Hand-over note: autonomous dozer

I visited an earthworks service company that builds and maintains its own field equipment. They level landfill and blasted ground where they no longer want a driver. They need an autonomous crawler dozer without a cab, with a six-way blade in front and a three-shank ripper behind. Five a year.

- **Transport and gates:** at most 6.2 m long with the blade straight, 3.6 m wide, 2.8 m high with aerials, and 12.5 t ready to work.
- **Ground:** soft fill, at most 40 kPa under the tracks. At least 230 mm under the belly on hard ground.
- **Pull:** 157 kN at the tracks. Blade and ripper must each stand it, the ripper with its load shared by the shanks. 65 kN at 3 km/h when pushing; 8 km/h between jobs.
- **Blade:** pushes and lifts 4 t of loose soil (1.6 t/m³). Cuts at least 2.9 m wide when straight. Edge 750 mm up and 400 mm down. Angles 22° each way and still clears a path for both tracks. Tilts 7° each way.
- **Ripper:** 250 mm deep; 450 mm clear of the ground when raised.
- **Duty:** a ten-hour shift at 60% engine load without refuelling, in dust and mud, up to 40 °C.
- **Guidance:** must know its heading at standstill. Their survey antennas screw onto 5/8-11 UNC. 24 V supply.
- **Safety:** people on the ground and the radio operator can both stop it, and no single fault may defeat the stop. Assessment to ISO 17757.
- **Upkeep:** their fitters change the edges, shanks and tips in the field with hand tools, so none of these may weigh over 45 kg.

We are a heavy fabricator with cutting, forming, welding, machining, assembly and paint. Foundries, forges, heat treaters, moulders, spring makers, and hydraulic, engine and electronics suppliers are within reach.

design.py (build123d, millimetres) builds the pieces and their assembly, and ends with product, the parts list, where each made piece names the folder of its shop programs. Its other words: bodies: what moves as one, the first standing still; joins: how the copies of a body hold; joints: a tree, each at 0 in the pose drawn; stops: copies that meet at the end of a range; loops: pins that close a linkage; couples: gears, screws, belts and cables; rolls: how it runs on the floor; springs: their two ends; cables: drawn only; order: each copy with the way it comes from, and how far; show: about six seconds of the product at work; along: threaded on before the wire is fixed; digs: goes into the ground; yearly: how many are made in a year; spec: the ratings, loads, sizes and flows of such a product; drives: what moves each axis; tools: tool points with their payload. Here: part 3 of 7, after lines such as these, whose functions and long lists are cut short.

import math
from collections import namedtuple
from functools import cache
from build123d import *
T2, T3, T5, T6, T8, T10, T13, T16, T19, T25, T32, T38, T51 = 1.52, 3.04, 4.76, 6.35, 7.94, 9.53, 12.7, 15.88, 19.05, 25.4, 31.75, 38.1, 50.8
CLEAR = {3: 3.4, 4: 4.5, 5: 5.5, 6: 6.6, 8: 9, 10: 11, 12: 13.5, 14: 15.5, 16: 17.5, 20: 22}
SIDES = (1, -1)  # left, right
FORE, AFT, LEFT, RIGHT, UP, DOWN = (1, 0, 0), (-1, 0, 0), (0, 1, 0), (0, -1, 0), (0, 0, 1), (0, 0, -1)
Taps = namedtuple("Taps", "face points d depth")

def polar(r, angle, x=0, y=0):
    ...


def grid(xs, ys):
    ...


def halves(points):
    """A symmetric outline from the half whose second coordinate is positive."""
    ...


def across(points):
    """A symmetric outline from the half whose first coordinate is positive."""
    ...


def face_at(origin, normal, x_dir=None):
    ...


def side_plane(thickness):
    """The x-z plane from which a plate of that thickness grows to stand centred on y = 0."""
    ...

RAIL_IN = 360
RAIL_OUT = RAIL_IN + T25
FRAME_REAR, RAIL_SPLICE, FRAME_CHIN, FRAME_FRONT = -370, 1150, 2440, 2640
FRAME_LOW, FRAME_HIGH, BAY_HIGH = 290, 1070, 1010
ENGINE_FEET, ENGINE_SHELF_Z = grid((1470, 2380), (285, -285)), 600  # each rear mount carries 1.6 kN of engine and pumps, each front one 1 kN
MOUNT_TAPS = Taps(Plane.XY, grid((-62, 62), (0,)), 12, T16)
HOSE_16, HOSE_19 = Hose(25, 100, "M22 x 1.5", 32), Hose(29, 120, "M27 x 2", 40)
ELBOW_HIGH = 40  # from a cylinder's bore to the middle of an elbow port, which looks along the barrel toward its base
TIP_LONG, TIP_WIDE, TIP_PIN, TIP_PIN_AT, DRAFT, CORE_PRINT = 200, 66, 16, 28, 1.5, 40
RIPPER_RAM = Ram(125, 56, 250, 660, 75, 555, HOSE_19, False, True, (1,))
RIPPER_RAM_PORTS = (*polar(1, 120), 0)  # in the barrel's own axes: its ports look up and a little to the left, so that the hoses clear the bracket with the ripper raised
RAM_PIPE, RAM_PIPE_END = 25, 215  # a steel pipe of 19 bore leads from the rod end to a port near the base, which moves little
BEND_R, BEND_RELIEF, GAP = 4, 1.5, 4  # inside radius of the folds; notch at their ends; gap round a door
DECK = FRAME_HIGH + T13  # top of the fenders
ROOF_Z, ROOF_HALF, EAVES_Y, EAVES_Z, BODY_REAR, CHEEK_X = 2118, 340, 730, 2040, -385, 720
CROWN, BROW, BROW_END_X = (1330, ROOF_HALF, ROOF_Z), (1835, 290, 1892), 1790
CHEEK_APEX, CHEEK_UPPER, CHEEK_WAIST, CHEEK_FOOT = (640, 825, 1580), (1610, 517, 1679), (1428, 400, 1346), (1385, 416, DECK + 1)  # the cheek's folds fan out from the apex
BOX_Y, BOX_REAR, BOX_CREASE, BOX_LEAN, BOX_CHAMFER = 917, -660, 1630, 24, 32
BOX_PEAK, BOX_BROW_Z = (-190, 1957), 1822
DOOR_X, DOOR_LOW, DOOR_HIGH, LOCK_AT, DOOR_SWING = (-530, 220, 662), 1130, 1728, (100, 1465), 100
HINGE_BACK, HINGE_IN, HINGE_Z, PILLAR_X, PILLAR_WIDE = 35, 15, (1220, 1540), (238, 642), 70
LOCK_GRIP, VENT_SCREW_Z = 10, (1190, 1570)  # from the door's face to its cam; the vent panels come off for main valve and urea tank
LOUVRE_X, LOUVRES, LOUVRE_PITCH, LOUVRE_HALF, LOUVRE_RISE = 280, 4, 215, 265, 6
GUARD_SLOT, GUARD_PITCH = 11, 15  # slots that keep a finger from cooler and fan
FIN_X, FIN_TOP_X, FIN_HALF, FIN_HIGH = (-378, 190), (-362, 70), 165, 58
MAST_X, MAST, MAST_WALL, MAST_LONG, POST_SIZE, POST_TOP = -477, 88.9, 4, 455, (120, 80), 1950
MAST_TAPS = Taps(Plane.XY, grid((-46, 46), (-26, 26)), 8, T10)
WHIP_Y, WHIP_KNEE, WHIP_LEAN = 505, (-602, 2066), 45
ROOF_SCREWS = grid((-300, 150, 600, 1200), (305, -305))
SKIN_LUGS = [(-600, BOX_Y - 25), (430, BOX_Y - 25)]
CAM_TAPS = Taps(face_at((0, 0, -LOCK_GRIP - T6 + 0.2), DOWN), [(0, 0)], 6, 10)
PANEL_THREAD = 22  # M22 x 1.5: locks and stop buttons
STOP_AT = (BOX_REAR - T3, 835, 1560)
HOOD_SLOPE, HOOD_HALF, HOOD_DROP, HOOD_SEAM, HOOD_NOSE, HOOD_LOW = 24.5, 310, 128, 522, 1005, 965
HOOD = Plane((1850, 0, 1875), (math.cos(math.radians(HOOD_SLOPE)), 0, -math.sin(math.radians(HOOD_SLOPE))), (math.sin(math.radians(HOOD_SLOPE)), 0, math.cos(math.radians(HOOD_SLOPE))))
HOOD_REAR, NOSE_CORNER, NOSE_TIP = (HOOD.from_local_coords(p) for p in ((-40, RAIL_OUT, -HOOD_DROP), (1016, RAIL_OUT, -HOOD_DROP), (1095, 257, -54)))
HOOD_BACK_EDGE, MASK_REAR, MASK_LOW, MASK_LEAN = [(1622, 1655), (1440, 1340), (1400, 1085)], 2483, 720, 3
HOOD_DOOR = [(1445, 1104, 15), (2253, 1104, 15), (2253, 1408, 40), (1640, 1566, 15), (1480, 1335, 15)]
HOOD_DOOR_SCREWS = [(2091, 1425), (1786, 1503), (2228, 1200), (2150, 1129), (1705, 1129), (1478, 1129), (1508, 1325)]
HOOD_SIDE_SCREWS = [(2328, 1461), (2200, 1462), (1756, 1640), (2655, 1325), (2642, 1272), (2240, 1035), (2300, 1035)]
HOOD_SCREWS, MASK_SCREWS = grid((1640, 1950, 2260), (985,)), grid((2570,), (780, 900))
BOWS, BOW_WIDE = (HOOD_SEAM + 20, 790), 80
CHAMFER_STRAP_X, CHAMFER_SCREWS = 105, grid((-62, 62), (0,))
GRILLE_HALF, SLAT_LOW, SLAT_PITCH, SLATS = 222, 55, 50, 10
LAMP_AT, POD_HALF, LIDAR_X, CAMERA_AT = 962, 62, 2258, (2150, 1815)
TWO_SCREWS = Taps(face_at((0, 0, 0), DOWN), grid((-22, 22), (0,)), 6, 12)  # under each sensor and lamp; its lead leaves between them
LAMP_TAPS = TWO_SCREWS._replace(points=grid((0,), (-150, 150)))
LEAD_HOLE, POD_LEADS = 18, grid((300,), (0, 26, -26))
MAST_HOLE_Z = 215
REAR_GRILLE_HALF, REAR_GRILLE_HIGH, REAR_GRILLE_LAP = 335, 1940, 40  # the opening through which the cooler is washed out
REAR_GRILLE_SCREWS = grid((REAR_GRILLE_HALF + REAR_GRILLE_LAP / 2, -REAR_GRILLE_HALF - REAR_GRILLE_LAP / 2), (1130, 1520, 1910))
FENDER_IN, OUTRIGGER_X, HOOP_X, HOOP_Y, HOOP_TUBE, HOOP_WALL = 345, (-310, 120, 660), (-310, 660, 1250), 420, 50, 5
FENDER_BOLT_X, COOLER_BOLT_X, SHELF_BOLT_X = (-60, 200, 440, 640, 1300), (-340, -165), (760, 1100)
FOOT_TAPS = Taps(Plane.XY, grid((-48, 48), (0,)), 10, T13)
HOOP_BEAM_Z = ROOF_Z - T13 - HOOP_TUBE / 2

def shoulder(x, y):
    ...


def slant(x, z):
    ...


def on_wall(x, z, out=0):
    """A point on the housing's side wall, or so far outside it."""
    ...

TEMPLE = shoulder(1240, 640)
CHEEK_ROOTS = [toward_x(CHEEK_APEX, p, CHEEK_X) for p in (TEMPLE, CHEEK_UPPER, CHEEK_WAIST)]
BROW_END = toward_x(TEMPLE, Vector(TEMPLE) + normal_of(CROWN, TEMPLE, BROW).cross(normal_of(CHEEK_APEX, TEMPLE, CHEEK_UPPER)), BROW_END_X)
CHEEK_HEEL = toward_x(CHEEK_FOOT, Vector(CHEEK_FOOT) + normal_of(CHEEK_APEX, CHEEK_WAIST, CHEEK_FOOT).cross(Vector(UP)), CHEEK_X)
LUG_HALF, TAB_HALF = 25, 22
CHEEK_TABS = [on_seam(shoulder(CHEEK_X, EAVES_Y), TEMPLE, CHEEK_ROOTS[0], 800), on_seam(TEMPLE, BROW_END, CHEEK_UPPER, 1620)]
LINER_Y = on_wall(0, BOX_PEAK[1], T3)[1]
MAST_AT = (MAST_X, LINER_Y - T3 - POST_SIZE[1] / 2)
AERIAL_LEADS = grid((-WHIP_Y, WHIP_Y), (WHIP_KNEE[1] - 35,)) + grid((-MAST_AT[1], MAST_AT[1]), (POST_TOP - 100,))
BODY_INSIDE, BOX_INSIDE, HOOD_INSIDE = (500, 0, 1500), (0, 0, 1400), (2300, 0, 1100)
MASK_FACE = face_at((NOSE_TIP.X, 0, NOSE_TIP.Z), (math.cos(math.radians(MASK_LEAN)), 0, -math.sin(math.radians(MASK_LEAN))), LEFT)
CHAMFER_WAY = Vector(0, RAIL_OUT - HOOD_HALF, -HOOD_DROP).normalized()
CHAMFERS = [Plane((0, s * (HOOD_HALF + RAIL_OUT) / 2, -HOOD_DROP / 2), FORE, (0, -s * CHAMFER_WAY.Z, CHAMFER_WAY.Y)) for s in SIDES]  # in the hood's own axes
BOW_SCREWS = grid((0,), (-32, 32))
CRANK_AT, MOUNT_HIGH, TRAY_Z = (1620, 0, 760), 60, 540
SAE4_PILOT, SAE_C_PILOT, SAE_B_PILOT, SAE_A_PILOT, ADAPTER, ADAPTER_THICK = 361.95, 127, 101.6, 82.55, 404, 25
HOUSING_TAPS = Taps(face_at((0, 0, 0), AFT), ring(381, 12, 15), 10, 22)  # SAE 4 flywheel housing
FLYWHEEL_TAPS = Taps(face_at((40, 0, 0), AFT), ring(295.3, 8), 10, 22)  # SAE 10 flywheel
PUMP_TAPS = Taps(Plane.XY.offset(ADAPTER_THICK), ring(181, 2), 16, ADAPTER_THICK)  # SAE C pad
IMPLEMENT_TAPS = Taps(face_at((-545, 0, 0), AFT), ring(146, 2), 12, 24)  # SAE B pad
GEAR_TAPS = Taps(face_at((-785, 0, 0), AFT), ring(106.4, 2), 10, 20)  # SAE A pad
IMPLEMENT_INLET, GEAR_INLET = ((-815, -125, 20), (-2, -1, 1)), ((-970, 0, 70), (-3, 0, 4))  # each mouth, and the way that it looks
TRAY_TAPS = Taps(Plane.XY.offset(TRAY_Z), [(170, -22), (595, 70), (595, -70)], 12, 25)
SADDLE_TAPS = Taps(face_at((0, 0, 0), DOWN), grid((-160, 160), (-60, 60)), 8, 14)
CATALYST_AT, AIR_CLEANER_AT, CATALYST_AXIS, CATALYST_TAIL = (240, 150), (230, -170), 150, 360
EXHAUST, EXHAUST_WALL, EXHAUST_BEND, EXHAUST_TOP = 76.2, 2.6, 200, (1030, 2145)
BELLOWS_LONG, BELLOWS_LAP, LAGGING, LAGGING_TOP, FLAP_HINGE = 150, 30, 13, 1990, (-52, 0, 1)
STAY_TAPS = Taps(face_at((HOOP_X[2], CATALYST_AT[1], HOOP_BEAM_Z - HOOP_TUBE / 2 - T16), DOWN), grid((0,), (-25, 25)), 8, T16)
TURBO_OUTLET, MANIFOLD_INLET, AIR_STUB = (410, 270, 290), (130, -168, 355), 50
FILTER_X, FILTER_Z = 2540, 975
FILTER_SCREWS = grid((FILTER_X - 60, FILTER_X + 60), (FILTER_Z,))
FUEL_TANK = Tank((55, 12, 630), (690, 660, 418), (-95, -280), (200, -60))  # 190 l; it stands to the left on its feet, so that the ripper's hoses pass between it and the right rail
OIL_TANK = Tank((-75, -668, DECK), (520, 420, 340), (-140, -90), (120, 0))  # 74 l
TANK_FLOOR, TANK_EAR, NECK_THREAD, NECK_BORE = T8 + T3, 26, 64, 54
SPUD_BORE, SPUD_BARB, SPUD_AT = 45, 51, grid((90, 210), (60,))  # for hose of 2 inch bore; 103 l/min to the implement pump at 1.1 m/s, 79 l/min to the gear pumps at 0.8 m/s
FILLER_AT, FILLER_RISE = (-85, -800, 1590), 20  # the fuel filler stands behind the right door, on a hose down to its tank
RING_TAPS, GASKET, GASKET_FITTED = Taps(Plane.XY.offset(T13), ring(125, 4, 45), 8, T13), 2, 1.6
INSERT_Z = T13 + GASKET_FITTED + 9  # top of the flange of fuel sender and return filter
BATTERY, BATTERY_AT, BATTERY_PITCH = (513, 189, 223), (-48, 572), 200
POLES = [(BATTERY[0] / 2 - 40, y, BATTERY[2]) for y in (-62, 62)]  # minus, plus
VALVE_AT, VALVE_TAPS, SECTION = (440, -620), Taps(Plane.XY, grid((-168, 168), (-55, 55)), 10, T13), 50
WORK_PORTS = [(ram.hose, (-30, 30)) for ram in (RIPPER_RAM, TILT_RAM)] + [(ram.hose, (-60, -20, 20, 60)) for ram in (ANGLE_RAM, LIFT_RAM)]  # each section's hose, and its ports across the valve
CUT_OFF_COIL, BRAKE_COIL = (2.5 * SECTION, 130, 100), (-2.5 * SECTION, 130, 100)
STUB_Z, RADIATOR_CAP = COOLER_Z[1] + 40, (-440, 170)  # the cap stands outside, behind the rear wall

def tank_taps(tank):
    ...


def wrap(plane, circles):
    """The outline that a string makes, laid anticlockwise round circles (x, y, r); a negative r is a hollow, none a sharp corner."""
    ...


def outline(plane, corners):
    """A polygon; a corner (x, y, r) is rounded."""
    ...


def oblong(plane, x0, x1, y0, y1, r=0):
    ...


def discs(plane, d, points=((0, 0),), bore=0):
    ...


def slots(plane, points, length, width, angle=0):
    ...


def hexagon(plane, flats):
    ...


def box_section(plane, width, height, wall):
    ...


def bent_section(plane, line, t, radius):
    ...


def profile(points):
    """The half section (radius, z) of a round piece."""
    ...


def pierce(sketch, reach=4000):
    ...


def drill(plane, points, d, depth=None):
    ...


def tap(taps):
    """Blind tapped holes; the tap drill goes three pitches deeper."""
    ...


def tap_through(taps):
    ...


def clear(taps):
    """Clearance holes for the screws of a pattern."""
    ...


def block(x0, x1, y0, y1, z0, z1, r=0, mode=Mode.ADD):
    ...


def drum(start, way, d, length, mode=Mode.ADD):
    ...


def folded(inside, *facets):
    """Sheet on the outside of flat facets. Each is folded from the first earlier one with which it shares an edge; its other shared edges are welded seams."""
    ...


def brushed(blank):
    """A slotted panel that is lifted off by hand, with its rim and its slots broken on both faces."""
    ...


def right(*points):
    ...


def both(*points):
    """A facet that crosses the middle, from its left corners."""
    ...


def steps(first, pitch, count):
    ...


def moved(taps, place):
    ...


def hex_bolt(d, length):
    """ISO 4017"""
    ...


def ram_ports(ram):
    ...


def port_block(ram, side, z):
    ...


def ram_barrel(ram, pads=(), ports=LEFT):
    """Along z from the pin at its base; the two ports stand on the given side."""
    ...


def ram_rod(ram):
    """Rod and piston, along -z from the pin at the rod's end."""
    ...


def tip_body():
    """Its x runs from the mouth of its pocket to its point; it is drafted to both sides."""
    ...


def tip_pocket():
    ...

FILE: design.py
def make_ripper_tip():
    with BuildPart() as tip:
        add(tip_body())
        add(tip_pocket(), mode=Mode.SUBTRACT)
        drill(Plane.XZ, [(TIP_PIN_AT, 0)], TIP_PIN)
    return tip.part


def make_tip_pin():
    """As it sits; free, it is 16.5 to 16.8 across."""
    with BuildPart() as pin:
        extrude(discs(Plane.XY.offset(-32.5), TIP_PIN, bore=10), 65)
        pierce(oblong(Plane.XY, 0, TIP_PIN, -0.5, 0.5))
    return pin.part


def make_ripper_barrel():
    r, out = RIPPER_RAM.bore / 2, Vector(RIPPER_RAM_PORTS)
    with BuildPart() as barrel:
        add(ram_barrel(RIPPER_RAM, ports=RIPPER_RAM_PORTS))
        port_block(RIPPER_RAM, RIPPER_RAM_PORTS, RAM_PIPE_END)
        drum(out * (r + ELBOW_HIGH) + Vector(0, 0, RAM_PIPE_END), UP, RAM_PIPE, ram_ports(RIPPER_RAM)[1] - RAM_PIPE_END)
    return barrel.part


def make_ripper_rod():
    return ram_rod(RIPPER_RAM)


# ---------------------------------------------------------------- Fenders and body frame

def fender(s, *patterns, drains=()):
    edge = BOX_Y + T3
    corners = [(FRAME_REAR, FENDER_IN), (CHEEK_FOOT[0] - 5, FENDER_IN), (CHEEK_FOOT[0] - 5, CHEEK_FOOT[1] + 10), (CHEEK_X + 5, CHEEK_HEEL.Y + 5), (CHEEK_X + 5, edge - BOX_CHAMFER),
               (CHEEK_X - BOX_CHAMFER + 5, edge), (BOX_REAR - T3, edge, 7), (BOX_REAR - T3, 600, 30), (BODY_REAR - 30, 600, 20), (BODY_REAR - 30, RAIL_OUT + 5), (FRAME_REAR, RAIL_OUT + 5)]
    with BuildPart() as plate:
        extrude(outline(Plane.XY.offset(FRAME_HIGH), [(x, s * y, *r) for x, y, *r in corners]), T13)
        drill(Plane.XY, grid(FENDER_BOLT_X + COOLER_BOLT_X + SHELF_BOLT_X, (s * (RAIL_IN + T25 / 2),)), CLEAR[12])
        drill(Plane.XY, [(x, s * y) for x, y in SKIN_LUGS + POST_BOLTS + CHEEK_BOLTS], CLEAR[10])
        for taps in (*[moved(FOOT_TAPS, Pos(x, s * HOOP_Y, DECK)) for x in HOOP_X], *patterns):
            tap_through(taps._replace(depth=T13))
        for drain in drains:
            drill(Plane.XY, [drain], 70)
    return plate.part


def make_outrigger():
    with BuildPart() as rib:
        extrude(outline(Plane.YZ.offset(-T13 / 2), [(RAIL_OUT, FRAME_HIGH), (RAIL_OUT, 860), (RAIL_OUT + 30, 860), (570, 1005, 60), (890, 1045), (890, FRAME_HIGH)]), T13)
    return rib.part


def make_hoop_foot():
    with BuildPart() as foot:
        block(-65, 65, -29, 29, 0, T10, 6)
        clear(FOOT_TAPS)
        drill(Plane.XY, [(0, 0)], 13)  # vent
    return foot.part


def make_hoop_post():
    with BuildPart() as post:
        extrude(box_section(Plane.XY, HOOP_TUBE, HOOP_TUBE, HOOP_WALL), HOOP_BEAM_Z + 12 - DECK - T10)
    return post.part


def make_hoop_beam():
    length = 2 * HOOP_Y - HOOP_TUBE
    with BuildPart() as beam:
        extrude(box_section(side_plane(length), HOOP_TUBE, HOOP_TUBE, HOOP_WALL), length)
        drill(Plane.XY.offset(-HOOP_TUBE / 2), [(0, 0)], 7, HOOP_WALL)  # vent
    return beam.part


def make_roof_bar():
    with BuildPart() as bar:
        block(HOOP_X[0] - 40, HOOP_X[2] + 40, -25, 25, ROOF_Z - T13, ROOF_Z)
        drill(Plane.XY, [(x, 0) for x, y in ROOF_SCREWS if y > 0], 8)
    return bar.part


# ---------------------------------------------------------------- Housing

def make_roof():
    with BuildPart() as roof:
        folded(BODY_INSIDE, both((BODY_REAR, ROOF_HALF, ROOF_Z), CROWN), both(CROWN, BROW))
        pierce(oblong(Plane.XY, LOUVRE_X, LOUVRE_X + LOUVRES * LOUVRE_PITCH, -LOUVRE_HALF, LOUVRE_HALF))
        drill(Plane.XY, ROOF_SCREWS, CLEAR[8])
    return roof.part


def make_roof_louvre():
    with BuildPart() as louvre:
        extrude(bent_section(Plane.YZ, [(LOUVRE_HALF, -28), (LOUVRE_HALF, 0), (-LOUVRE_HALF, 0), (-LOUVRE_HALF, -28)], T3, BEND_R), LOUVRE_PITCH - 12)
    return louvre.part


def make_exhaust_louvre():
    with BuildPart() as louvre:  # the exhaust's outlet
        add(make_roof_louvre())
        drill(Plane.XY, [tuple(Plane(LOUVRE_PLACES[-1]).to_local_coords((EXHAUST_TOP[0], EXHAUST_START.Y, ROOF_Z + 14)))[:2]], 130)
    return louvre.part


def make_left_shoulder():
    rear, front = shoulder(BODY_REAR, EAVES_Y), shoulder(CHEEK_X, EAVES_Y)
    with BuildPart() as panel:
        folded(BODY_INSIDE, [shoulder(BODY_REAR, ROOF_HALF), CROWN, TEMPLE, front, rear],
               [rear, front, on_wall(CHEEK_X, BOX_BROW_Z - 7), on_wall(BOX_PEAK[0], BOX_PEAK[1] - 12), on_wall(BODY_REAR, BOX_PEAK[1] - 12)], [CROWN, BROW, BROW_END, TEMPLE])
    return panel.part


def make_right_shoulder():
    return mirror(make_left_shoulder(), Plane.XZ)


def make_roof_fin():
    top = FIN_HALF - 20
    foot, crest = ([(x, s * y, z) for x, s in zip(xs + xs[::-1], (1, 1, -1, -1))] for xs, y, z in ((FIN_X, FIN_HALF, 0), (FIN_TOP_X, top, FIN_HIGH)))
    with BuildPart() as fin:
        folded((-150, 0, 0), crest, *[[crest[k - 1], crest[k], foot[k], foot[k - 1]] for k in range(4)])
    return fin.part


def make_left_cheek():
    upper, middle, lower = CHEEK_ROOTS
    with BuildPart() as cheek:
        folded(BODY_INSIDE, [upper, TEMPLE, BROW_END, CHEEK_UPPER, middle], [shoulder(CHEEK_X, EAVES_Y), TEMPLE, upper], [middle, CHEEK_UPPER, CHEEK_WAIST, lower],
               [lower, CHEEK_WAIST, CHEEK_FOOT, CHEEK_HEEL])
        for tab in CHEEK_TABS:
            drill(tab, [(0, 0)], CLEAR[8], 8)
    return cheek.part


def make_cheek_tab():
    with BuildPart() as tab:
        block(-35, 35, -TAB_HALF, TAB_HALF, -T8, 0)
        drill(Plane.XY, [(0, 0)], 8)
    return tab.part


def make_right_cheek():
    return mirror(make_left_cheek(), Plane.XZ)


def make_left_intake():
    edge = [Vector(p) for p in (CHEEK_WAIST, CHEEK_UPPER, BROW_END)]
    inner = [Vector(p.X, RAIL_IN, p.Z) for p in edge]
    with BuildPart() as screen:
        folded(CROWN, *[[edge[k], edge[k + 1], inner[k + 1], inner[k]] for k in (0, 1)])
        for k in (0, 1):
            way, long = (inner[k + 1] - inner[k]).normalized(), (inner[k + 1] - inner[k]).length
            for at in steps(110 - 80 * k, 22, 12 - 3 * k):
                wide = edge[k].Y + (edge[k + 1].Y - edge[k].Y) * at / long - RAIL_IN - 36
                pierce(slots(Plane(inner[k], LEFT, Vector(LEFT).cross(way)), [(16 + wide / 2, at)], wide, GUARD_SLOT), 8)
    return screen.part


def make_right_intake():
    return mirror(make_left_intake(), Plane.XZ)


def make_rear_wall():
    plane = Plane.YZ.offset(BODY_REAR - T3)
    with BuildPart() as panel:
        extrude(outline(plane, across([(LINER_Y, DECK), (LINER_Y, BOX_PEAK[1] - 20), on_wall(0, BOX_PEAK[1])[1:], (EAVES_Y, EAVES_Z), (ROOF_HALF, ROOF_Z)])), T3)
        pierce(oblong(plane, -REAR_GRILLE_HALF, REAR_GRILLE_HALF, DECK - 20, REAR_GRILLE_HIGH, 10))
        pierce(slots(plane, [(RADIATOR_CAP[1], REAR_GRILLE_HIGH)], 132, 52, 90))
        for place in REAR_LAMPS + REAR_SENSOR + HORN:
            sensor_holes(place)
        drill(plane, AERIAL_LEADS, LEAD_HOLE)
        drill(plane, REAR_GRILLE_SCREWS, CLEAR[8])
    return panel.part


def make_grille_strip():
    with BuildPart() as strip:
        extrude(oblong(Plane.YZ.offset(BODY_REAR), -REAR_GRILLE_LAP / 2, REAR_GRILLE_LAP / 2, DECK + 15, REAR_GRILLE_HIGH), T10)
        drill(Plane.YZ, [(0, z) for y, z in REAR_GRILLE_SCREWS if y > 0], 8)
    return strip.part


def rear_grille_blank():
    plane, half = Plane.YZ.offset(BODY_REAR - 2 * T3), REAR_GRILLE_HALF + REAR_GRILLE_LAP
    with BuildPart() as grille:
        extrude(oblong(plane, -half, half, DECK, REAR_GRILLE_HIGH + 15, 10), T3)
        pierce(slots(plane, grid((-225, 0, 225), steps(1150, GUARD_PITCH, 51)), 212, GUARD_SLOT))
        drill(plane, REAR_GRILLE_SCREWS, CLEAR[8])
    return grille.part


def make_rear_grille():
    return brushed(rear_grille_blank())


def make_grommet():
    with BuildPart() as grommet:
        revolve(profile([(4, -7), (LEAD_HOLE / 2 - 1, -7), (LEAD_HOLE / 2, -5), (LEAD_HOLE / 2, 0), (12, 0), (12, 2), (4, 2)]), Axis.Z)
    return grommet.part


def box_front_corners():
    """Where the chamfer leaves the side, where it runs out on the slant, and the top of the front."""
    x = CHEEK_X - T3
    return slant(x - BOX_CHAMFER, BOX_CREASE), slant(x, BOX_CREASE + BOX_CHAMFER / math.tan(math.radians(BOX_LEAN))), slant(x, BOX_BROW_Z)


def make_left_box_cap():
    crease, knee, brow = box_front_corners()
    tail, top, peak = slant(BOX_REAR, BOX_CREASE), slant(BODY_REAR - T3, BOX_PEAK[1]), slant(*BOX_PEAK)
    notch = [slant(DOOR_X[0], BOX_CREASE), slant(DOOR_X[0] + 70, DOOR_HIGH), slant(DOOR_X[2], DOOR_HIGH), slant(DOOR_X[2], BOX_CREASE)]
    with BuildPart() as cap:
        folded(BOX_INSIDE, [tail, *notch, crease, knee, brow, peak, top], [brow, peak, on_wall(*BOX_PEAK, T3), on_wall(brow[0], BOX_BROW_Z, T3)],
               [peak, top, on_wall(top[0], BOX_PEAK[1], T3), on_wall(*BOX_PEAK, T3)], [top, tail, (BOX_REAR, LINER_Y, BOX_CREASE), on_wall(top[0], BOX_PEAK[1], T3)])
    return cap.part


def make_right_box_cap():
    return mirror(make_left_box_cap(), Plane.XZ)


def make_left_box_corner():
    side = [(BOX_REAR, DECK), (DOOR_X[1], DECK), (DOOR_X[1], DOOR_LOW), (DOOR_X[0], DOOR_LOW), (DOOR_X[0], BOX_CREASE), (BOX_REAR, BOX_CREASE)]
    with BuildPart() as corner:
        folded(BOX_INSIDE, [slant(*p) for p in side], [(BOX_REAR, y, z) for y, z in ((BOX_Y, DECK), (BOX_Y, BOX_CREASE), (LINER_Y, BOX_CREASE), (LINER_Y, DECK))])
        drill(face_at(STOP_AT, AFT), [(0, 0)], PANEL_THREAD + 0.5, 10)
    return corner.part


def make_right_box_corner():
    return mirror(make_left_box_corner(), Plane.XZ)


def make_left_box_front():
    crease, knee, brow = box_front_corners()
    side = [(DOOR_X[1], DECK), (crease[0], DECK), (crease[0], BOX_CREASE), (DOOR_X[2], BOX_CREASE), (DOOR_X[2], DOOR_LOW), (DOOR_X[1], DOOR_LOW)]
    with BuildPart() as front:
        folded(BOX_INSIDE, [(*knee[:2], DECK), knee, brow, on_wall(brow[0], BOX_BROW_Z, 6), (brow[0], CHEEK_HEEL.Y - 15, DECK)], [(*crease[:2], DECK), crease, knee, (*knee[:2], DECK)], [slant(*p) for p in side])
    return front.part


def make_right_box_front():
    return mirror(make_left_box_front(), Plane.XZ)


def make_box_liner():
    with BuildPart() as liner:
        extrude(outline(side_plane(T3), [(BOX_REAR, DECK), (BODY_REAR - T3, DECK), (BODY_REAR - T3, BOX_PEAK[1]), (BOX_REAR, BOX_CREASE)]), T3)
    return liner.part


def box_panel(x0, x1, clipped=0):
    low, high = DOOR_LOW + GAP, DOOR_HIGH - GAP
    folded(BOX_INSIDE, [slant(x0, low), slant(x1, low), slant(x1, BOX_CREASE), slant(x0, BOX_CREASE)], [slant(x0, BOX_CREASE), slant(x1, BOX_CREASE), slant(x1, high), slant(x0 + clipped, high)])


def make_left_door():
    with BuildPart() as door:
        box_panel(DOOR_X[0] + GAP, DOOR_X[1] - GAP / 2, 70)
        drill(Plane.XZ, [LOCK_AT], PANEL_THREAD + 0.5)
    return door.part


def make_right_door():
    return mirror(make_left_door(), Plane.XZ)

def vent_panel_blank():
    half = (DOOR_X[2] - DOOR_X[1]) / 2 - 0.75 * GAP
    with BuildPart() as panel:
        box_panel(-half, half)
        pierce(slots(Plane.XZ, grid(steps(-160, 16, 21), (1326, 1501)), 168, 10, 90))
        drill(Plane.XZ, grid([x - sum(PILLAR_X) / 2 for x in PILLAR_X], VENT_SCREW_Z), CLEAR[6])
    return panel.part


def make_vent_panel():
    return brushed(vent_panel_blank())


def make_door_pillar():
    with BuildPart() as pillar:
        extrude(oblong(side_plane(T6), -PILLAR_WIDE / 2, PILLAR_WIDE / 2, DECK, BOX_CREASE - 15), T6)
        drill(Plane.XZ, grid((0,), VENT_SCREW_Z), 6)
    return pillar.part


def make_hinge_leaf():
    with BuildPart() as leaf:
        for z in (-27, 15.2):
            extrude(wrap(Plane.XY.offset(z), [(0, 0, 10), (10, HINGE_IN - 6), (10, HINGE_IN), (-40, HINGE_IN), (-40, HINGE_IN - 6)]), 11.8)
        block(-40, -18, HINGE_IN - 6, HINGE_IN, -27, 27)
        Cylinder(4, 54)
    return leaf.part


def make_hinge_arm():
    """Its spoke meets the edge of the door's opening at the end of the swing."""
    spoke = math.degrees(math.atan2(HINGE_IN, HINGE_BACK) - math.asin(4 / math.hypot(HINGE_IN, HINGE_BACK))) - DOOR_SWING
    with BuildPart() as arm:
        extrude(discs(Plane.XY.offset(-15), 106, bore=90), 30)
        extrude(outline(Plane.XY.offset(-15), [(0, 0), polar(120, spoke), (120, -60), (120, HINGE_IN), (30, HINGE_IN)]), 30, mode=Mode.INTERSECT)
        extrude(slots(Plane.XY.offset(-15), [polar(24.5, spoke)], 57, 8, spoke), 30)
        block(46, 110, HINGE_IN - 6, HINGE_IN, -15, 15)
        Cylinder(10, 30)
        Hole(4.05)
    return arm.part


def make_lock_body():
    with BuildPart() as body:
        block(-34, 34, -34, 34, 0, 4, 8)
        drum((0, 0, 4), UP, 30, 8)
        drum((0, 0, 0), DOWN, PANEL_THREAD, LOCK_GRIP)
        drill(Plane.XY, [(0, 0)], 14.1)
    return body.part


def make_lock_barrel():
    with BuildPart() as barrel:
        revolve(profile([(0, 16), (10, 16), (10, 12), (7, 12), (7, -LOCK_GRIP), (0, -LOCK_GRIP)]), Axis.Z)
        block(-4, 4, -4, 4, CAM_TAPS.face.origin.Z, -LOCK_GRIP)
        block(-5, 5, -1, 1, 8, 16, mode=Mode.SUBTRACT)
        tap(CAM_TAPS)
    return barrel.part


def make_lock_cam():
    with BuildPart() as cam:
        extrude(slots(Plane.XY.offset(-T6), [(54, 0)], 140, 32), T6)
        pierce(oblong(Plane.XY, -4.1, 4.1, -4.1, 4.1))
    return cam.part


def make_panel_nut():
    with BuildPart() as nut:
        extrude(hexagon(Plane.XY, 27), 5)
        Hole(PANEL_THREAD / 2)
    return nut.part


def make_skin_lug():
    with BuildPart() as lug:
        block(-30, 30, -LUG_HALF, LUG_HALF, 0, T13)
        drill(Plane.XY, [(0, 0)], 10)
    return lug.part


# ---------------------------------------------------------------- Masts and aerials

def make_mast_foot():
    with BuildPart() as foot:
        block(-POST_SIZE[0] / 2 - 8, POST_SIZE[0] / 2 + 8, -POST_SIZE[1] / 2, POST_SIZE[1] / 2, 0, T13, 8)
        drill(Plane.XY, [(x - MAST_AT[0], 0) for x, y in POST_BOLTS], 10)
    return foot.part


def make_mast_post():
    with BuildPart() as post:
        extrude(box_section(Plane.XY, *POST_SIZE, MAST_WALL), POST_TOP - DECK - T13)
        drill(face_at((POST_SIZE[0] / 2, 0, POST_TOP - DECK - T13 - 100), FORE), [(0, 0)], LEAD_HOLE + 1, 10)
    return post.part


def mast_flange():
    block(-64, 64, -50, 50, -T10, 0, 10)
    drill(Plane.XY, [(0, 0)], 50)


def make_post_cap():
    with BuildPart() as cap:
        mast_flange()
        tap_through(MAST_TAPS)
    return cap.part


def make_mast_base():
    with BuildPart() as base:
        mast_flange()
        clear(MAST_TAPS)
    return base.part


def make_mast_tube():
    with BuildPart() as tube:
        extrude(discs(Plane.XY, MAST, bore=MAST - 2 * MAST_WALL), MAST_LONG)
        drill(face_at((0, MAST / 2, MAST_HOLE_Z), LEFT), [(0, 0)], LEAD_HOLE, 10)
    return tube.part


def make_mast_cap():
    with BuildPart() as cap:
        extrude(discs(Plane.XY, MAST - 4, bore=16.5), T8)
        drill(Plane.XY, [(27, 0)], 13)
    return cap.part


def make_gnss_antenna():
    with BuildPart() as antenna:
        revolve(profile([(0, 22), (7.94, 22), (7.94, 0), (20, 0), (20, 18), (70, 24, 8), (84, 62), (99, 66, 4), (99, 80, 8), (70, 102, 40), (0, 108)]), Axis.Z)  # 5/8-11 UNC
    return antenna.part


def make_antenna_bolt():
    with BuildPart() as bolt:
        extrude(hexagon(Plane.XY, 23.8), 10)
        drum((0, 0, 0), DOWN, 15.88, 25.4)
    return bolt.part


def make_whip_bracket():
    with BuildPart() as bracket:
        extrude(bent_section(side_plane(50), [(BODY_REAR - T3, WHIP_KNEE[1]), WHIP_KNEE, polar(80, 180 + WHIP_LEAN, *WHIP_KNEE)], T8, 10), 50)
        drill(Plane(WHIP), [(0, 0)], 12.5, 12)
    return bracket.part


def make_whip():
    with BuildPart() as whip:
        revolve(profile([(0, -22), (6, -22), (6, 0), (16, 0), (16, 30), (11, 36), (9, 232, 6), (0, 232)]), Axis.Z)
    return whip.part


# ---------------------------------------------------------------- Hood

def hood_facets(rear, front, rear_low, front_low):
    top = [HOOD.from_local_coords((x, HOOD_HALF, 0)) for x in (rear, front)]
    chamfer = [*top, *[HOOD.from_local_coords((x, RAIL_OUT, -HOOD_DROP)) for x in (front_low, rear_low)]]
    return both(*top), chamfer, right(*chamfer)


def make_hood_top():
    with BuildPart() as top:
        folded(HOOD_INSIDE, *hood_facets(-5, HOOD_SEAM - GAP / 2, HOOD.to_local_coords(HOOD_REAR).X, HOOD_SEAM - GAP / 2))
        for chamfer in CHAMFERS:
            pierce(slots(Plane(Location(HOOD) * Location(chamfer)), grid(steps(215, 14, 15), (0,)), 90, 8, 90), 8)
        for strap in CHAMFER_STRAPS:
            drill(Plane(strap), CHAMFER_SCREWS, CLEAR[8], 8)
        drill(HOOD, POD_LEADS, LEAD_HOLE, 8)
    return top.part


def make_hood_nose():
    top, chamfer, other = hood_facets(HOOD_SEAM + GAP / 2, HOOD_NOSE, HOOD_SEAM + GAP / 2, HOOD.to_local_coords(NOSE_CORNER).X)
    corner = [top[1], chamfer[2], NOSE_TIP]
    with BuildPart() as nose:
        folded(HOOD_INSIDE, top, chamfer, other, both(top[1], NOSE_TIP), corner, right(*corner))
        for bow in BOW_PLACES:
            for side in CHAMFERS:
                drill(Plane(bow * Location(side)), BOW_SCREWS, CLEAR[8], 8)
        sensor_holes(HEAD_LAMP, LAMP_TAPS)
    return nose.part


def make_hood_bow():
    line = [(HOOD_HALF + 135 * CHAMFER_WAY.Y, 135 * CHAMFER_WAY.Z), (HOOD_HALF, 0)]
    with BuildPart() as bow:
        extrude(bent_section(Plane.YZ.offset(-BOW_WIDE / 2), across(line), T8, 8), BOW_WIDE)
        for side in CHAMFERS:
            drill(side, BOW_SCREWS, 8, 10)
    return bow.part


def make_chamfer_strap():
    """It stiffens the hood behind each vent."""
    with BuildPart() as strap:
        block(-80, 80, -20, 20, -T8, 0, 6)
        drill(Plane.XY, CHAMFER_SCREWS, 8)
    return strap.part


def hood_door_outline(plane, grow):
    return offset(outline(plane, HOOD_DOOR), grow, mode=Mode.PRIVATE)


def make_hood_side():
    corners = [(HOOD_REAR.X, HOOD_REAR.Z), *HOOD_BACK_EDGE, (1480, HOOD_BACK_EDGE[-1][1], 15), (1480, HOOD_LOW, 10), (MASK_REAR, HOOD_LOW), (NOSE_CORNER.X, NOSE_CORNER.Z)]
    with BuildPart() as side:
        extrude(outline(side_plane(T3), corners), T3)
        pierce(hood_door_outline(Plane.XZ, GAP))
        seam = HOOD.from_local_coords((HOOD_SEAM, 0, -HOOD_DROP - 65))
        pierce(slots(Plane.XZ, [(seam.X, seam.Z)], 170, GAP, 90 - HOOD_SLOPE))  # the top's seam runs on down to the door
        drill(Plane.XZ, HOOD_SIDE_SCREWS, CLEAR[8])
        drill(Plane.XZ, HOOD_SCREWS, CLEAR[10])
    return side.part


def make_hood_frame():
    with BuildPart() as frame:
        extrude(outline(side_plane(T8), [(1765, 1735, 10), (1630, 1640, 10), (1452, 1335, 10), (1415, 1088, 5), (2205, 1088, 10), (2220, BAY_HIGH + 5, 5), (2320, BAY_HIGH + 5, 5),
                                         (2335, 1088, 10), (2545, 1088, 10), (2700, 1330, 10), (2660, 1350, 10), (2600, 1352)]), T8)
        pierce(outline(Plane.XZ, [(1500, 1155, 20), (2200, 1155, 20), (2200, 1368, 20), (1662, 1506, 20), (1535, 1318, 20)]))
        pierce(outline(Plane.XZ, [(2310, 1150, 20), (2490, 1150, 20), (2575, 1290, 20), (2310, 1415, 20)]))
        drill(Plane.XZ, HOOD_DOOR_SCREWS + HOOD_SIDE_SCREWS, 8)
    return frame.part


def make_left_hood_door():
    with BuildPart() as door:
        extrude(outline(side_plane(T3), HOOD_DOOR), T3)
        drill(Plane.XZ, HOOD_DOOR_SCREWS, CLEAR[8])
    return door.part


def make_right_hood_door():
    with BuildPart() as door:
        add(make_left_hood_door())
        for x in steps(1622, 14, 14):
            top = 1392 - (1.1 * (1664 - x) if x < 1664 else 0.35 * (x - 1664))
            pierce(slots(Plane.XZ, [(x, (1162 + top) / 2)], top - 1162, 8, 90))
    return door.part


def make_nose_mask():
    def foot(p):
        return p + MASK_FACE.y_dir * ((MASK_LOW - p.Z) / MASK_FACE.y_dir.Z)
    chamfer = [NOSE_TIP, NOSE_CORNER, foot(NOSE_CORNER), foot(NOSE_TIP)]
    side = [NOSE_CORNER, (MASK_REAR, RAIL_OUT, HOOD_LOW), (MASK_REAR, RAIL_OUT, MASK_LOW), foot(NOSE_CORNER)]
    with BuildPart() as mask:
        folded(HOOD_INSIDE, both(NOSE_TIP, foot(NOSE_TIP)), chamfer, right(*chamfer), side, right(*side))
        pierce(oblong(MASK_FACE, -GRILLE_HALF, GRILLE_HALF, SLAT_PLACES[0] - SLAT_PITCH / 2, SLAT_PLACES[-1] + SLAT_PITCH / 2 + 10, 4), 8)
        drill(Plane.XZ, MASK_SCREWS, CLEAR[10])
    return mask.part


def make_grille_slat():
    with BuildPart() as slat:
        extrude(bent_section(side_plane(2 * GRILLE_HALF + 36), [(0, -14), (0, 8), (-42, 28)], T3, BEND_R), 2 * GRILLE_HALF + 36)
    return slat.part


def make_head_lamp():
    with BuildPart() as lamp:
        extrude(outline(Plane.XY, halves([(-24, 205, 5), (24, 175, 5)])), 16)
        tap(LAMP_TAPS._replace(depth=9))
    return lamp.part


def sensor_holes(place, taps=TWO_SCREWS):
    drill(Plane(place), taps.points, CLEAR[taps.d], 8)
    drill(Plane(place), [(0, 0)], LEAD_HOLE, 8)


def hood_skin(x):
    return x, HOOD.origin.Z - (x - HOOD.origin.X) * math.tan(math.radians(HOOD_SLOPE)) + T3 / math.cos(math.radians(HOOD_SLOPE))


def make_pod_top():
    with BuildPart() as top:
        folded((2150, 0, 1700), *[both((a[0], POD_HALF, a[1]), (b[0], POD_HALF, b[1])) for a, b in zip(POD_PATH, POD_PATH[1:])])
        drill(Plane(LIDAR), TWO_SCREWS.points, CLEAR[TWO_SCREWS.d], 8)
    return top.part


def make_pod_side():
    with BuildPart() as side:
        extrude(outline(side_plane(T3), [*POD_PATH, (2225, POD_PATH[-1][1], 12), hood_skin(2205)]), T3)
        sensor_holes(on((CAMERA_AT[0], 0, CAMERA_AT[1]), LEFT))
    return side.part


def make_lidar():
    with BuildPart() as lidar:
        revolve(profile([(0, 0), (40, 0), (40, 38), (51.5, 38), (51.5, 58), (50, 60), (50, 96), (51.5, 98), (51.5, 120, 8), (0, 120)]), Axis.Z)
        tap(TWO_SCREWS)
    return lidar.part


def make_camera():
    with BuildPart() as camera:
        block(-34, 34, -22, 22, 0, 36, 6)
        with Locations(Pos(0, 0, 66) * Rot(Y=90)):
            add(Solid.revolve(profile([(0, -45), (38, -45, 10), (38, 62), (33, 62), (30, 50), (0, 54)]).face(), 360, Axis.Z))
        tap(TWO_SCREWS)
    return camera.part


def make_rear_lamp():
    with BuildPart() as lamp:
        block(-55, 55, -30, 30, 0, 45, 10)
        tap(TWO_SCREWS)
    return lamp.part


def make_rear_sensor():
    with BuildPart() as sensor:
        block(-70, 70, -40, 40, 0, 50, 10)
        drum((0, 0, 50), UP, 44, 12)
        tap(TWO_SCREWS)
    return sensor.part


def make_horn():
    with BuildPart() as horn:
        block(-52, 52, -38, 38, 0, 42, 8)
        drum((0, 0, 42), DOWN, 56, 16, Mode.SUBTRACT)
        tap(TWO_SCREWS)
    return horn.part


def make_stop_button():
    with BuildPart() as button:
        revolve(profile([(0, -45), (9, -45), (9, -14), (11, -14), (11, 0), (30, 0), (30, 3), (15, 3), (15, 26), (20, 28), (20, 42, 6), (0, 46)]), Axis.Z)
    return button.part


# ---------------------------------------------------------------- Power pack

def make_engine_mount():
    with BuildPart() as mount:
        extrude(wrap(Plane.XY, [(-62, 0, 18), (0, 0, 44), (62, 0, 18), (0, 0, 44)]), 5)
        revolve(profile([(0, 5), (43, 5), (43, 26), (34, 52), (36, 52), (36, MOUNT_HIGH), (0, MOUNT_HIGH)]), Axis.Z)
        clear(MOUNT_TAPS)
        tap(Taps(Plane.XY.offset(MOUNT_HIGH), [(0, 0)], 16, 28))
    return mount.part


def make_engine():
    feet, foot_z = [(x - CRANK_AT[0], y) for x, y in ENGINE_FEET], ENGINE_SHELF_Z + MOUNT_HIGH - CRANK_AT[2]
    with BuildPart() as engine:
        drum((0, 0, 0), FORE, 430, 125)
        extrude(outline(Plane.YZ.offset(125), across([(160, -130), (160, 90), (125, 170), (125, 300), (140, 300), (140, 420), (95, 420), (90, 500, 25)])), 655)  # block, head and cover
        block(210, 750, -125, 125, -290, -130, 40)  # sump
        (rear, _), *_, (front, _) = feet
        block(front - 45, front + 45, -325, 325, foot_z, foot_z + 16, 20)
        extrude(outline(Plane.XY.offset(foot_z), halves([(110, 270, 20), (rear + 45, 325), (rear - 45, 325, 20), (rear - 45, 235, 20), (25, 235, 10)])), 16)  # the rear feet reach aft of the flywheel housing
        for s in SIDES:
            extrude(outline(Plane.XZ.offset(-s * 243 - 8), [(rear - 20, foot_z + 16), (100, foot_z + 16), (100, 30), (40, 30)]), 16)
        extrude(oblong(Plane.YZ.offset(60), -243, 243, foot_z + 16, 30), 30)
        drill(Plane.XY, feet, CLEAR[16])
        extrude(discs(TRAY_TAPS.face, 36, TRAY_TAPS.points), -125)
        tap(TRAY_TAPS)
        drum((250, -205, 40), FORE, 115, 260)  # starter
        drum((270, -205, 115), FORE, 55, 130)
        block(480, 700, -215, -120, 170, 290, 20)  # injection pump
        drum((180, -168, 355), FORE, 80, 520)  # inlet manifold
        drum((180, 160, 355), FORE, 70, 520)  # exhaust manifold
        drum((270, 235, 380), FORE, 150, 70)  # turbocharger
        drum((340, 235, 380), FORE, 70, 40)
        drum((380, 235, 380), FORE, 140, 60)
        drum((305, 235, 380), UP, 60, 120)
        drum(TURBO_OUTLET, UP, AIR_STUB, 70)
        drum(MANIFOLD_INLET, FORE, AIR_STUB, 55)
        drum((560, 195, 190), FORE, 150, 170)  # alternator
        drum((730, 195, 190), FORE, 30, 75)
        drum((420, 196, 80), DOWN, 95, 150)  # oil filter
        block(300, 500, -150, -80, 410, 480, 10)  # engine controller
        drum((780, 0, 250), FORE, 110, 25)  # water pump
        extrude(wrap(Plane.YZ.offset(800), [(195, 190, 40), (0, 250, 70), (0, 130, 30)]), 24)  # belt guard
        for y in (-55, 55):
            drum((125, y, 360), AFT, 45, 50)  # coolant stubs
        drum((0, 0, 0), FORE, SAE4_PILOT, 95, Mode.SUBTRACT)
        drum((0, 0, 0), FORE, 70.1, 900, Mode.SUBTRACT)
        tap(HOUSING_TAPS)
    return engine.part


def make_crankshaft():
    with BuildPart() as crank:
        drum((40, 0, 0), FORE, 345, 50)  # flywheel
        drum((90, 0, 0), FORE, 70, 690.5)
        drum((780.5, 0, 0), FORE, 165, 45)  # pulley
        tap(FLYWHEEL_TAPS)
    return crank.part


def spline(plane, play=0):
    """SAE C, 14 teeth, 12/24 pitch"""
    return outline(plane, [polar(r + play, 360 / 14 * (k + f)) for k in range(14) for r, f in ((13.6, 0), (15.6, 0.2), (15.6, 0.5), (13.6, 0.7))])


def make_coupling():
    with BuildPart() as coupling:
        drum((40, 0, 0), AFT, 314.3, 12)
        drum((28, 0, 0), AFT, 200, 18)
        drum((10, 0, 0), AFT, 70, 20)
        pierce(spline(Plane.YZ, 0.04))
        clear(FLYWHEEL_TAPS)
    return coupling.part


def make_pump_adapter():
    """SAE 4 flywheel housing to SAE C pad; its z points aft."""
    r, pilot, bore = ADAPTER / 2, SAE4_PILOT / 2 - 0.05, SAE_C_PILOT / 2 + 0.03
    with BuildPart() as adapter:
        revolve(profile([(bore + 1, -5), (pilot - 1, -5), (pilot, -4), (pilot, 0), (r - 1, 0), (r, 1), (r, ADAPTER_THICK - 1), (r - 1, ADAPTER_THICK), (bore + 1, ADAPTER_THICK),
                         (bore, ADAPTER_THICK - 1), (bore, -4)]), Axis.Z)
        drill(Plane.XY, HOUSING_TAPS.points, CLEAR[HOUSING_TAPS.d])
        drill(Plane.XY, PUMP_TAPS.points, PUMP_TAPS.d)
    return adapter.part


def pump_flange(taps, pilot, thick):
    """A two-bolt SAE flange that bears on the face of its taps, with its pilot."""
    a, b = taps.points
    extrude(wrap(taps.face, [(*a, 1.3 * taps.d), (0, 0, pilot / 2 + 8), (*b, 1.3 * taps.d), (0, 0, pilot / 2 + 8)]), thick)
    drill(taps.face, taps.points, CLEAR[taps.d], thick + 1)
    extrude(discs(taps.face, pilot - 0.05), -7)


def pump_pad(taps, pilot):
    extrude(discs(taps.face, pilot), -8, mode=Mode.SUBTRACT)
    tap(taps)


def make_travel_pump():
    with BuildPart() as pump:
        pump_flange(moved(PUMP_TAPS, ADAPTER_PLACE), SAE_C_PILOT, 20)
        drum((-45, 0, 0), AFT, 135, 65)
        extrude(oblong(Plane.YZ.offset(-110), -110, 110, -110, 110, 35), -435)
        for x in (-190, -465):
            block(x - 60, x + 60, -70, 70, 110, 160, 12)  # displacement controls
        for x, y, z in TRAVEL_PORTS:
            drum((x, math.copysign(110, y), z), (0, y, 0), 52, abs(y) - 110)
        drum((0, 0, 0), AFT, 35.1, 150, Mode.SUBTRACT)
        drum((-50, 0, 0), AFT, 72.1, 17, Mode.SUBTRACT)
        pump_pad(IMPLEMENT_TAPS, SAE_B_PILOT)
    return pump.part


def make_pump_shaft():
    with BuildPart() as shaft:
        extrude(spline(Plane.YZ.offset(-12)), 43)
        drum((-12, 0, 0), AFT, 35, 138)
        drum((-50.05, 0, 0), AFT, 72, 16.9)  # bearing
    return shaft.part


def make_implement_pump():
    with BuildPart() as pump:
        pump_flange(IMPLEMENT_TAPS, SAE_B_PILOT, 16)
        drum((-561, 0, 0), AFT, 112, 50)
        extrude(oblong(Plane.YZ.offset(-611), -85, 85, -85, 85, 30), -174)
        block(-720, -630, -30, 30, 85, 135, 8)  # regulator
        drum(IMPLEMENT_INLET[0], -Vector(IMPLEMENT_INLET[1]), SPUD_BARB, 135)
        drum((-670, -85, 30), RIGHT, HOSE_19.boss, 25)
        pump_pad(GEAR_TAPS, SAE_A_PILOT)
    return pump.part


def make_gear_pump():
    with BuildPart() as pump:
        pump_flange(GEAR_TAPS, SAE_A_PILOT, 12)
        extrude(slots(Plane.YZ.offset(-797), [(0, -14)], 112, 78, 90), -160)
        for x in (-860, -930):
            drum((x, 30, -14), LEFT, 32, 30)
        drum(GEAR_INLET[0], -Vector(GEAR_INLET[1]), SPUD_BARB, 85)  # common to both sections
    return pump.part


def make_engine_tray():
    with BuildPart() as tray:
        block(20, 625, -260, 240, TRAY_Z, TRAY_Z + T6, 25)
        clear(TRAY_TAPS)
        for x, y in (CATALYST_AT, AIR_CLEANER_AT):
            clear(moved(SADDLE_TAPS, Pos(x, y, TRAY_Z)))
        pierce(oblong(Plane.XY, 255, 355, 190, 300, 15))
    return tray.part


def saddles(axis):
    for x in {x for x, _ in SADDLE_TAPS.points}:
        block(x - 15, x + 15, -75, 75, 0, axis)
    tap(SADDLE_TAPS)


def make_catalyst():
    with BuildPart() as can:
        with Locations(Pos(0, 0, CATALYST_AXIS) * Rot(Y=90)):
            add(Solid.revolve(profile([(0, -CATALYST_TAIL), (EXHAUST / 2, -CATALYST_TAIL), (EXHAUST / 2, -300), (125, -250, 15), (125, 250, 15), (60, 300), (0, 300)]).face(), 360, Axis.Z))
        drum((65, 85, CATALYST_AXIS), DOWN, 60, CATALYST_AXIS + T6 + 40)  # onto the turbocharger
        drum((200, 0, CATALYST_AXIS), UP, 45, 150)  # urea doser
        saddles(CATALYST_AXIS)
    return can.part


def exhaust_sleeve(outer, bore, start_x, end_z):
    _, y, z = EXHAUST_START
    with BuildPart() as sleeve:
        with BuildLine():
            FilletPolyline((start_x, y, z), (EXHAUST_TOP[0], y, z), (EXHAUST_TOP[0], y, end_z), radius=EXHAUST_BEND)
        sweep(discs(face_at((start_x, y, z), AFT), outer, bore=bore))
    return sleeve.part


def make_exhaust_pipe():
    return exhaust_sleeve(EXHAUST, EXHAUST - 2 * EXHAUST_WALL, EXHAUST_START.X, EXHAUST_TOP[1])


def make_exhaust_lagging():
    return exhaust_sleeve(EXHAUST + 2 * LAGGING, EXHAUST, EXHAUST_START.X - BELLOWS_LAP - 5, LAGGING_TOP)


def make_exhaust_bellows():
    """It takes up the engine's movement on its mounts; its z runs from the pipe to the catalyst."""
    r, end = EXHAUST / 2, BELLOWS_LONG + BELLOWS_LAP
    folds = [corner for z in steps(15, 15, 8) for corner in ((r + 2, z + 3), (r + 12, z + 5), (r + 12, z + 10), (r + 2, z + 12))]
    with BuildPart() as bellows:
        revolve(profile([(r, -BELLOWS_LAP), (r + 4, -BELLOWS_LAP), (r + 4, -5), (r + 2, -5), *folds, (r + 2, BELLOWS_LONG + 5), (r + 4, BELLOWS_LONG + 5), (r + 4, end), (r, end)]), Axis.Z)
    return bellows.part


def make_exhaust_stay():
    (x, y, z), pipe_x = STAY_TAPS.face.origin, EXHAUST_TOP[0]
    with BuildPart() as stay:
        extrude(bent_section(Plane.YZ.offset(pipe_x - 55), [(y + 58, z - 35), (y + 58, z), (y - 58, z), (y - 58, z - 35)], T3, BEND_R), x - pipe_x + 80)
        drill(Plane.XY, [(pipe_x - 0.45, y)], EXHAUST + 1)
        clear(STAY_TAPS)
    return stay.part


def make_stay_pad():
    with BuildPart() as pad:
        extrude(oblong(STAY_TAPS.face, -20, 20, -45, 45), -T16)
        tap_through(STAY_TAPS)
    return pad.part


def make_rain_cap():
    """It is clamped on the pipe's end, which lies at z = 0."""
    x, _, z = FLAP_HINGE
    with BuildPart() as cap:
        extrude(discs(Plane.XY.offset(-4), EXHAUST + 6, bore=EXHAUST), -26)
        for s in SIDES:
            extrude(wrap(Plane.XZ.offset(s * 9.5 - 1.5), [(x, z, 6), (-38.5, -28), (-38.5, -6)]), 3)
        drum((x, -11, z), LEFT, 6, 22)
    return cap.part


def make_rain_flap():
    x, _, z = FLAP_HINGE
    with BuildPart() as flap:
        drum((0, 0, 0), UP, EXHAUST + 8, 2)
        block(x, 0, -7.8, 7.8, 0, 2)
        drum((x, -7.8, z), LEFT, 11, 15.6)
        drill(Plane.XZ, [(x, z)], 6.1)
    return flap.part


def make_air_cleaner():
    with BuildPart() as cleaner:
        with Locations(Pos(0, 0, 130) * Rot(Y=90)):
            add(Solid.revolve(profile([(0, -330), (60, -330), (60, -230), (108, -210, 10), (108, 120), (112, 120), (112, 150), (108, 150), (108, 210, 25), (38, 210), (38, 260), (0, 260)]).face(), 360, Axis.Z))
        saddles(130)
    return cleaner.part


def make_fuel_filter():
    """Its z stands off the rail."""
    with BuildPart() as unit:
        block(-78, 78, -25, 25, 0, 8, 8)
        block(-40, 40, -25, 25, 8, 115, 8)
        drum((0, -25, 66), RIGHT, 98, 190)
        drill(Plane.XY, [(x - FILTER_X, 0) for x, _ in FILTER_SCREWS], CLEAR[10])
    return unit.part


# ---------------------------------------------------------------- Tanks, valve and batteries

def tank_corners(tank):
    length, width, high = tank.size
    return {(i, j, k): (i * length / 2, j * width / 2, TANK_FLOOR + k * high) for i in SIDES for j in SIDES for k in (0, 1)}


def tank_tub(tank):
    at = tank_corners(tank)
    with BuildPart() as tub:
        folded((0, 0, 200), both(at[1, 1, 0], at[-1, 1, 0]), *[both(at[i, 1, 0], at[i, 1, 1]) for i in SIDES])
    return tub.part


def tank_lid(tank, bore):
    at = tank_corners(tank)
    with BuildPart() as lid:
        folded((0, 0, 200), both(at[1, 1, 1], at[-1, 1, 1]), *[[at[1, j, 0], at[-1, j, 0], at[-1, j, 1], at[1, j, 1]] for j in SIDES])
        drill(Plane.XY, [tank.neck], bore)
        drill(Plane.XY, [tank.ring], 96)
    return lid.part


def tank_foot(tank):
    reach = tank.size[0] / 2 + TANK_EAR
    with BuildPart() as foot:
        block(-reach - 17, reach + 17, -30, 30, 0, T8, 10)
        drill(Plane.XY, grid((-reach, reach), (0,)), CLEAR[10])
    return foot.part


def make_fuel_tank_tub():
    return tank_tub(FUEL_TANK)


def make_fuel_tank_lid():
    return tank_lid(FUEL_TANK, SPUD_BORE)


def make_fuel_tank_foot():
    return tank_foot(FUEL_TANK)


def make_oil_tank_tub():
    with BuildPart() as tub:
        add(tank_tub(OIL_TANK))
        for boss in TANK_BOSSES:
            drill(Plane(Pos(OIL_TANK.at).inverse() * boss), [(0, 0)], CLEAR[20], 10)
    return tub.part


def make_tank_baffle():
    """It stands between filter and spuds, so that the oil goes the length of the tank."""
    front = OIL_TANK.size[0] / 2
    with BuildPart() as baffle:
        extrude(outline(side_plane(T3), [(-120, TANK_FLOOR), (front - 12, TANK_FLOOR), (front, TANK_FLOOR + 12), (front, 260), (-120, 260)]), T3)
    return baffle.part


def make_tank_boss():
    with BuildPart() as boss:
        extrude(discs(Plane.XY, 48, bore=20), T19)
    return boss.part


def make_drain_plug():
    return hex_bolt(20, 16)


def make_sight_glass():
    with BuildPart() as glass:
        add(hex_bolt(20, 16))
        drum((0, 0, 12), UP, 24, 6)
    return glass.part


def make_oil_tank_lid():
    with BuildPart() as lid:
        add(tank_lid(OIL_TANK, NECK_BORE))
        drill(Plane.XZ.offset(-OIL_TANK.size[1] / 2), SPUD_AT, SPUD_BORE, 10)
    return lid.part


def make_oil_tank_foot():
    return tank_foot(OIL_TANK)


def make_tank_bearer():
    with BuildPart() as bearer:
        block(-40, 40, -RAIL_IN, RAIL_IN, -T13, 0)
        drill(Plane.XY, [(0, y) for x, y in tank_taps(FUEL_TANK).points if x > 0], 10)
    return bearer.part


def make_filler_bracket():
    (x, y, z), foot = FILLER_AT, LID_PLACES[1].position.Z
    knee = y - (z - foot) * math.tan(math.radians(FILLER_RISE))
    with BuildPart() as bracket:
        extrude(bent_section(Plane.YZ.offset(x - 45), [polar(48, 90 - FILLER_RISE, y, z), (knee, foot), (knee + 70, foot)], T5, 6), 90)
        drill(Plane(NECKS[0]), [(0, 0)], SPUD_BORE, 10)
    return bracket.part


def make_filler_neck():
    r, bore = NECK_THREAD / 2, NECK_BORE / 2
    with BuildPart() as neck:
        revolve(profile([(bore, 0), (r + 1.5, 0), (r + 2, 0.5), (r + 2, 32), (r - 1.5, 32), (r - 1.5, 38), (r, 38), (r, 58), (r - 2, 60), (bore + 0.5, 60), (bore, 59.5)]), Axis.Z)
    return neck.part


def make_filler_cap():
    with BuildPart() as cap:
        revolve(profile([(0, 60), (NECK_THREAD / 2, 60), (NECK_THREAD / 2, 42), (42, 42), (42, 74, 6), (0, 78)]), Axis.Z)
    return cap.part


def make_tank_ring():
    with BuildPart() as flange:
        extrude(discs(Plane.XY, 150, bore=96), T13)
        tap_through(RING_TAPS)
    return flange.part


def make_ring_gasket():
    """Squeezed by 20%."""
    with BuildPart() as gasket:
        extrude(discs(RING_TAPS.face.offset((GASKET_FITTED - GASKET) / 2), 150, bore=96), GASKET)
        clear(RING_TAPS)
    return gasket.part


def make_tank_spud():
    bore, r = SPUD_BORE / 2, SPUD_BARB / 2
    with BuildPart() as spud:
        revolve(profile([(bore, 0), (r + 1, 0), (r + 1.5, 0.5), (r + 1.5, 10), (r, 10), (r, 42), (r + 1.5, 42), (r + 1.5, 43), (r - 0.5, 50), (bore, 50)]), Axis.Z)
    return spud.part


def tank_insert(body, reach, head):
    with BuildPart() as insert:
        drum((0, 0, INSERT_Z), DOWN, 150, 9)
        drum((0, 0, INSERT_Z), DOWN, body, reach)
        drum((0, 0, INSERT_Z), UP, 95, head)
        drum((0, 0, INSERT_Z + head / 2), FORE, min(36, head - 6), 75)
        clear(RING_TAPS)
    return insert.part


def make_return_filter():
    return tank_insert(90, 275, 60)


def make_fuel_sender():
    return tank_insert(30, 430, 22)


def valve_port(section, k):
    return (section - 1.5) * SECTION, WORK_PORTS[section][1][k], 150


def make_main_valve():
    with BuildPart() as valve:
        block(-182, 182, -75, 75, 0, 10, 10)
        for x in (-2.5, 2.5):
            block(x * SECTION - SECTION / 2, x * SECTION + SECTION / 2, -85, 85, 10, 135)  # inlet with relief and pilot cut-off, and outlet
            extrude(discs(Plane.XY.offset(135), HOSE_19.boss, grid((x * SECTION,), (-45, 45))), 20)
        for coil in (CUT_OFF_COIL, BRAKE_COIL):
            drum(coil, RIGHT, 36, 50)
        block(-2 * SECTION, 2 * SECTION, -78, 78, 10, 120)
        for section, (hose, ports) in enumerate(WORK_PORTS):
            x = valve_port(section, 0)[0]
            block(x - SECTION / 2 + 1, x + SECTION / 2 - 1, -82, 82, 10, 125)
            drum((x, -145, 60), LEFT, 40, 290)  # proportional solenoids
            extrude(discs(Plane.XY.offset(125), hose.boss, grid((x,), ports)), 25)
        clear(VALVE_TAPS)
    return valve.part


def make_battery():
    length, width, high = BATTERY
    with BuildPart() as battery:
        block(-length / 2, length / 2, -width / 2, width / 2, 0, high, 10)
        extrude(discs(Plane.XY.offset(high), 18, [pole[:2] for pole in POLES]), 20)
    return battery.part


def make_battery_switch():
    """It stands on the plus pole; its knob looks toward the door."""
    with BuildPart() as switch:
        block(-25, 25, -22, 22, 0, 50, 6)
        drum((0, 22, 30), LEFT, 34, 18)
        drum((0, 0, 0), UP, 18, 20, Mode.SUBTRACT)
    return switch.part
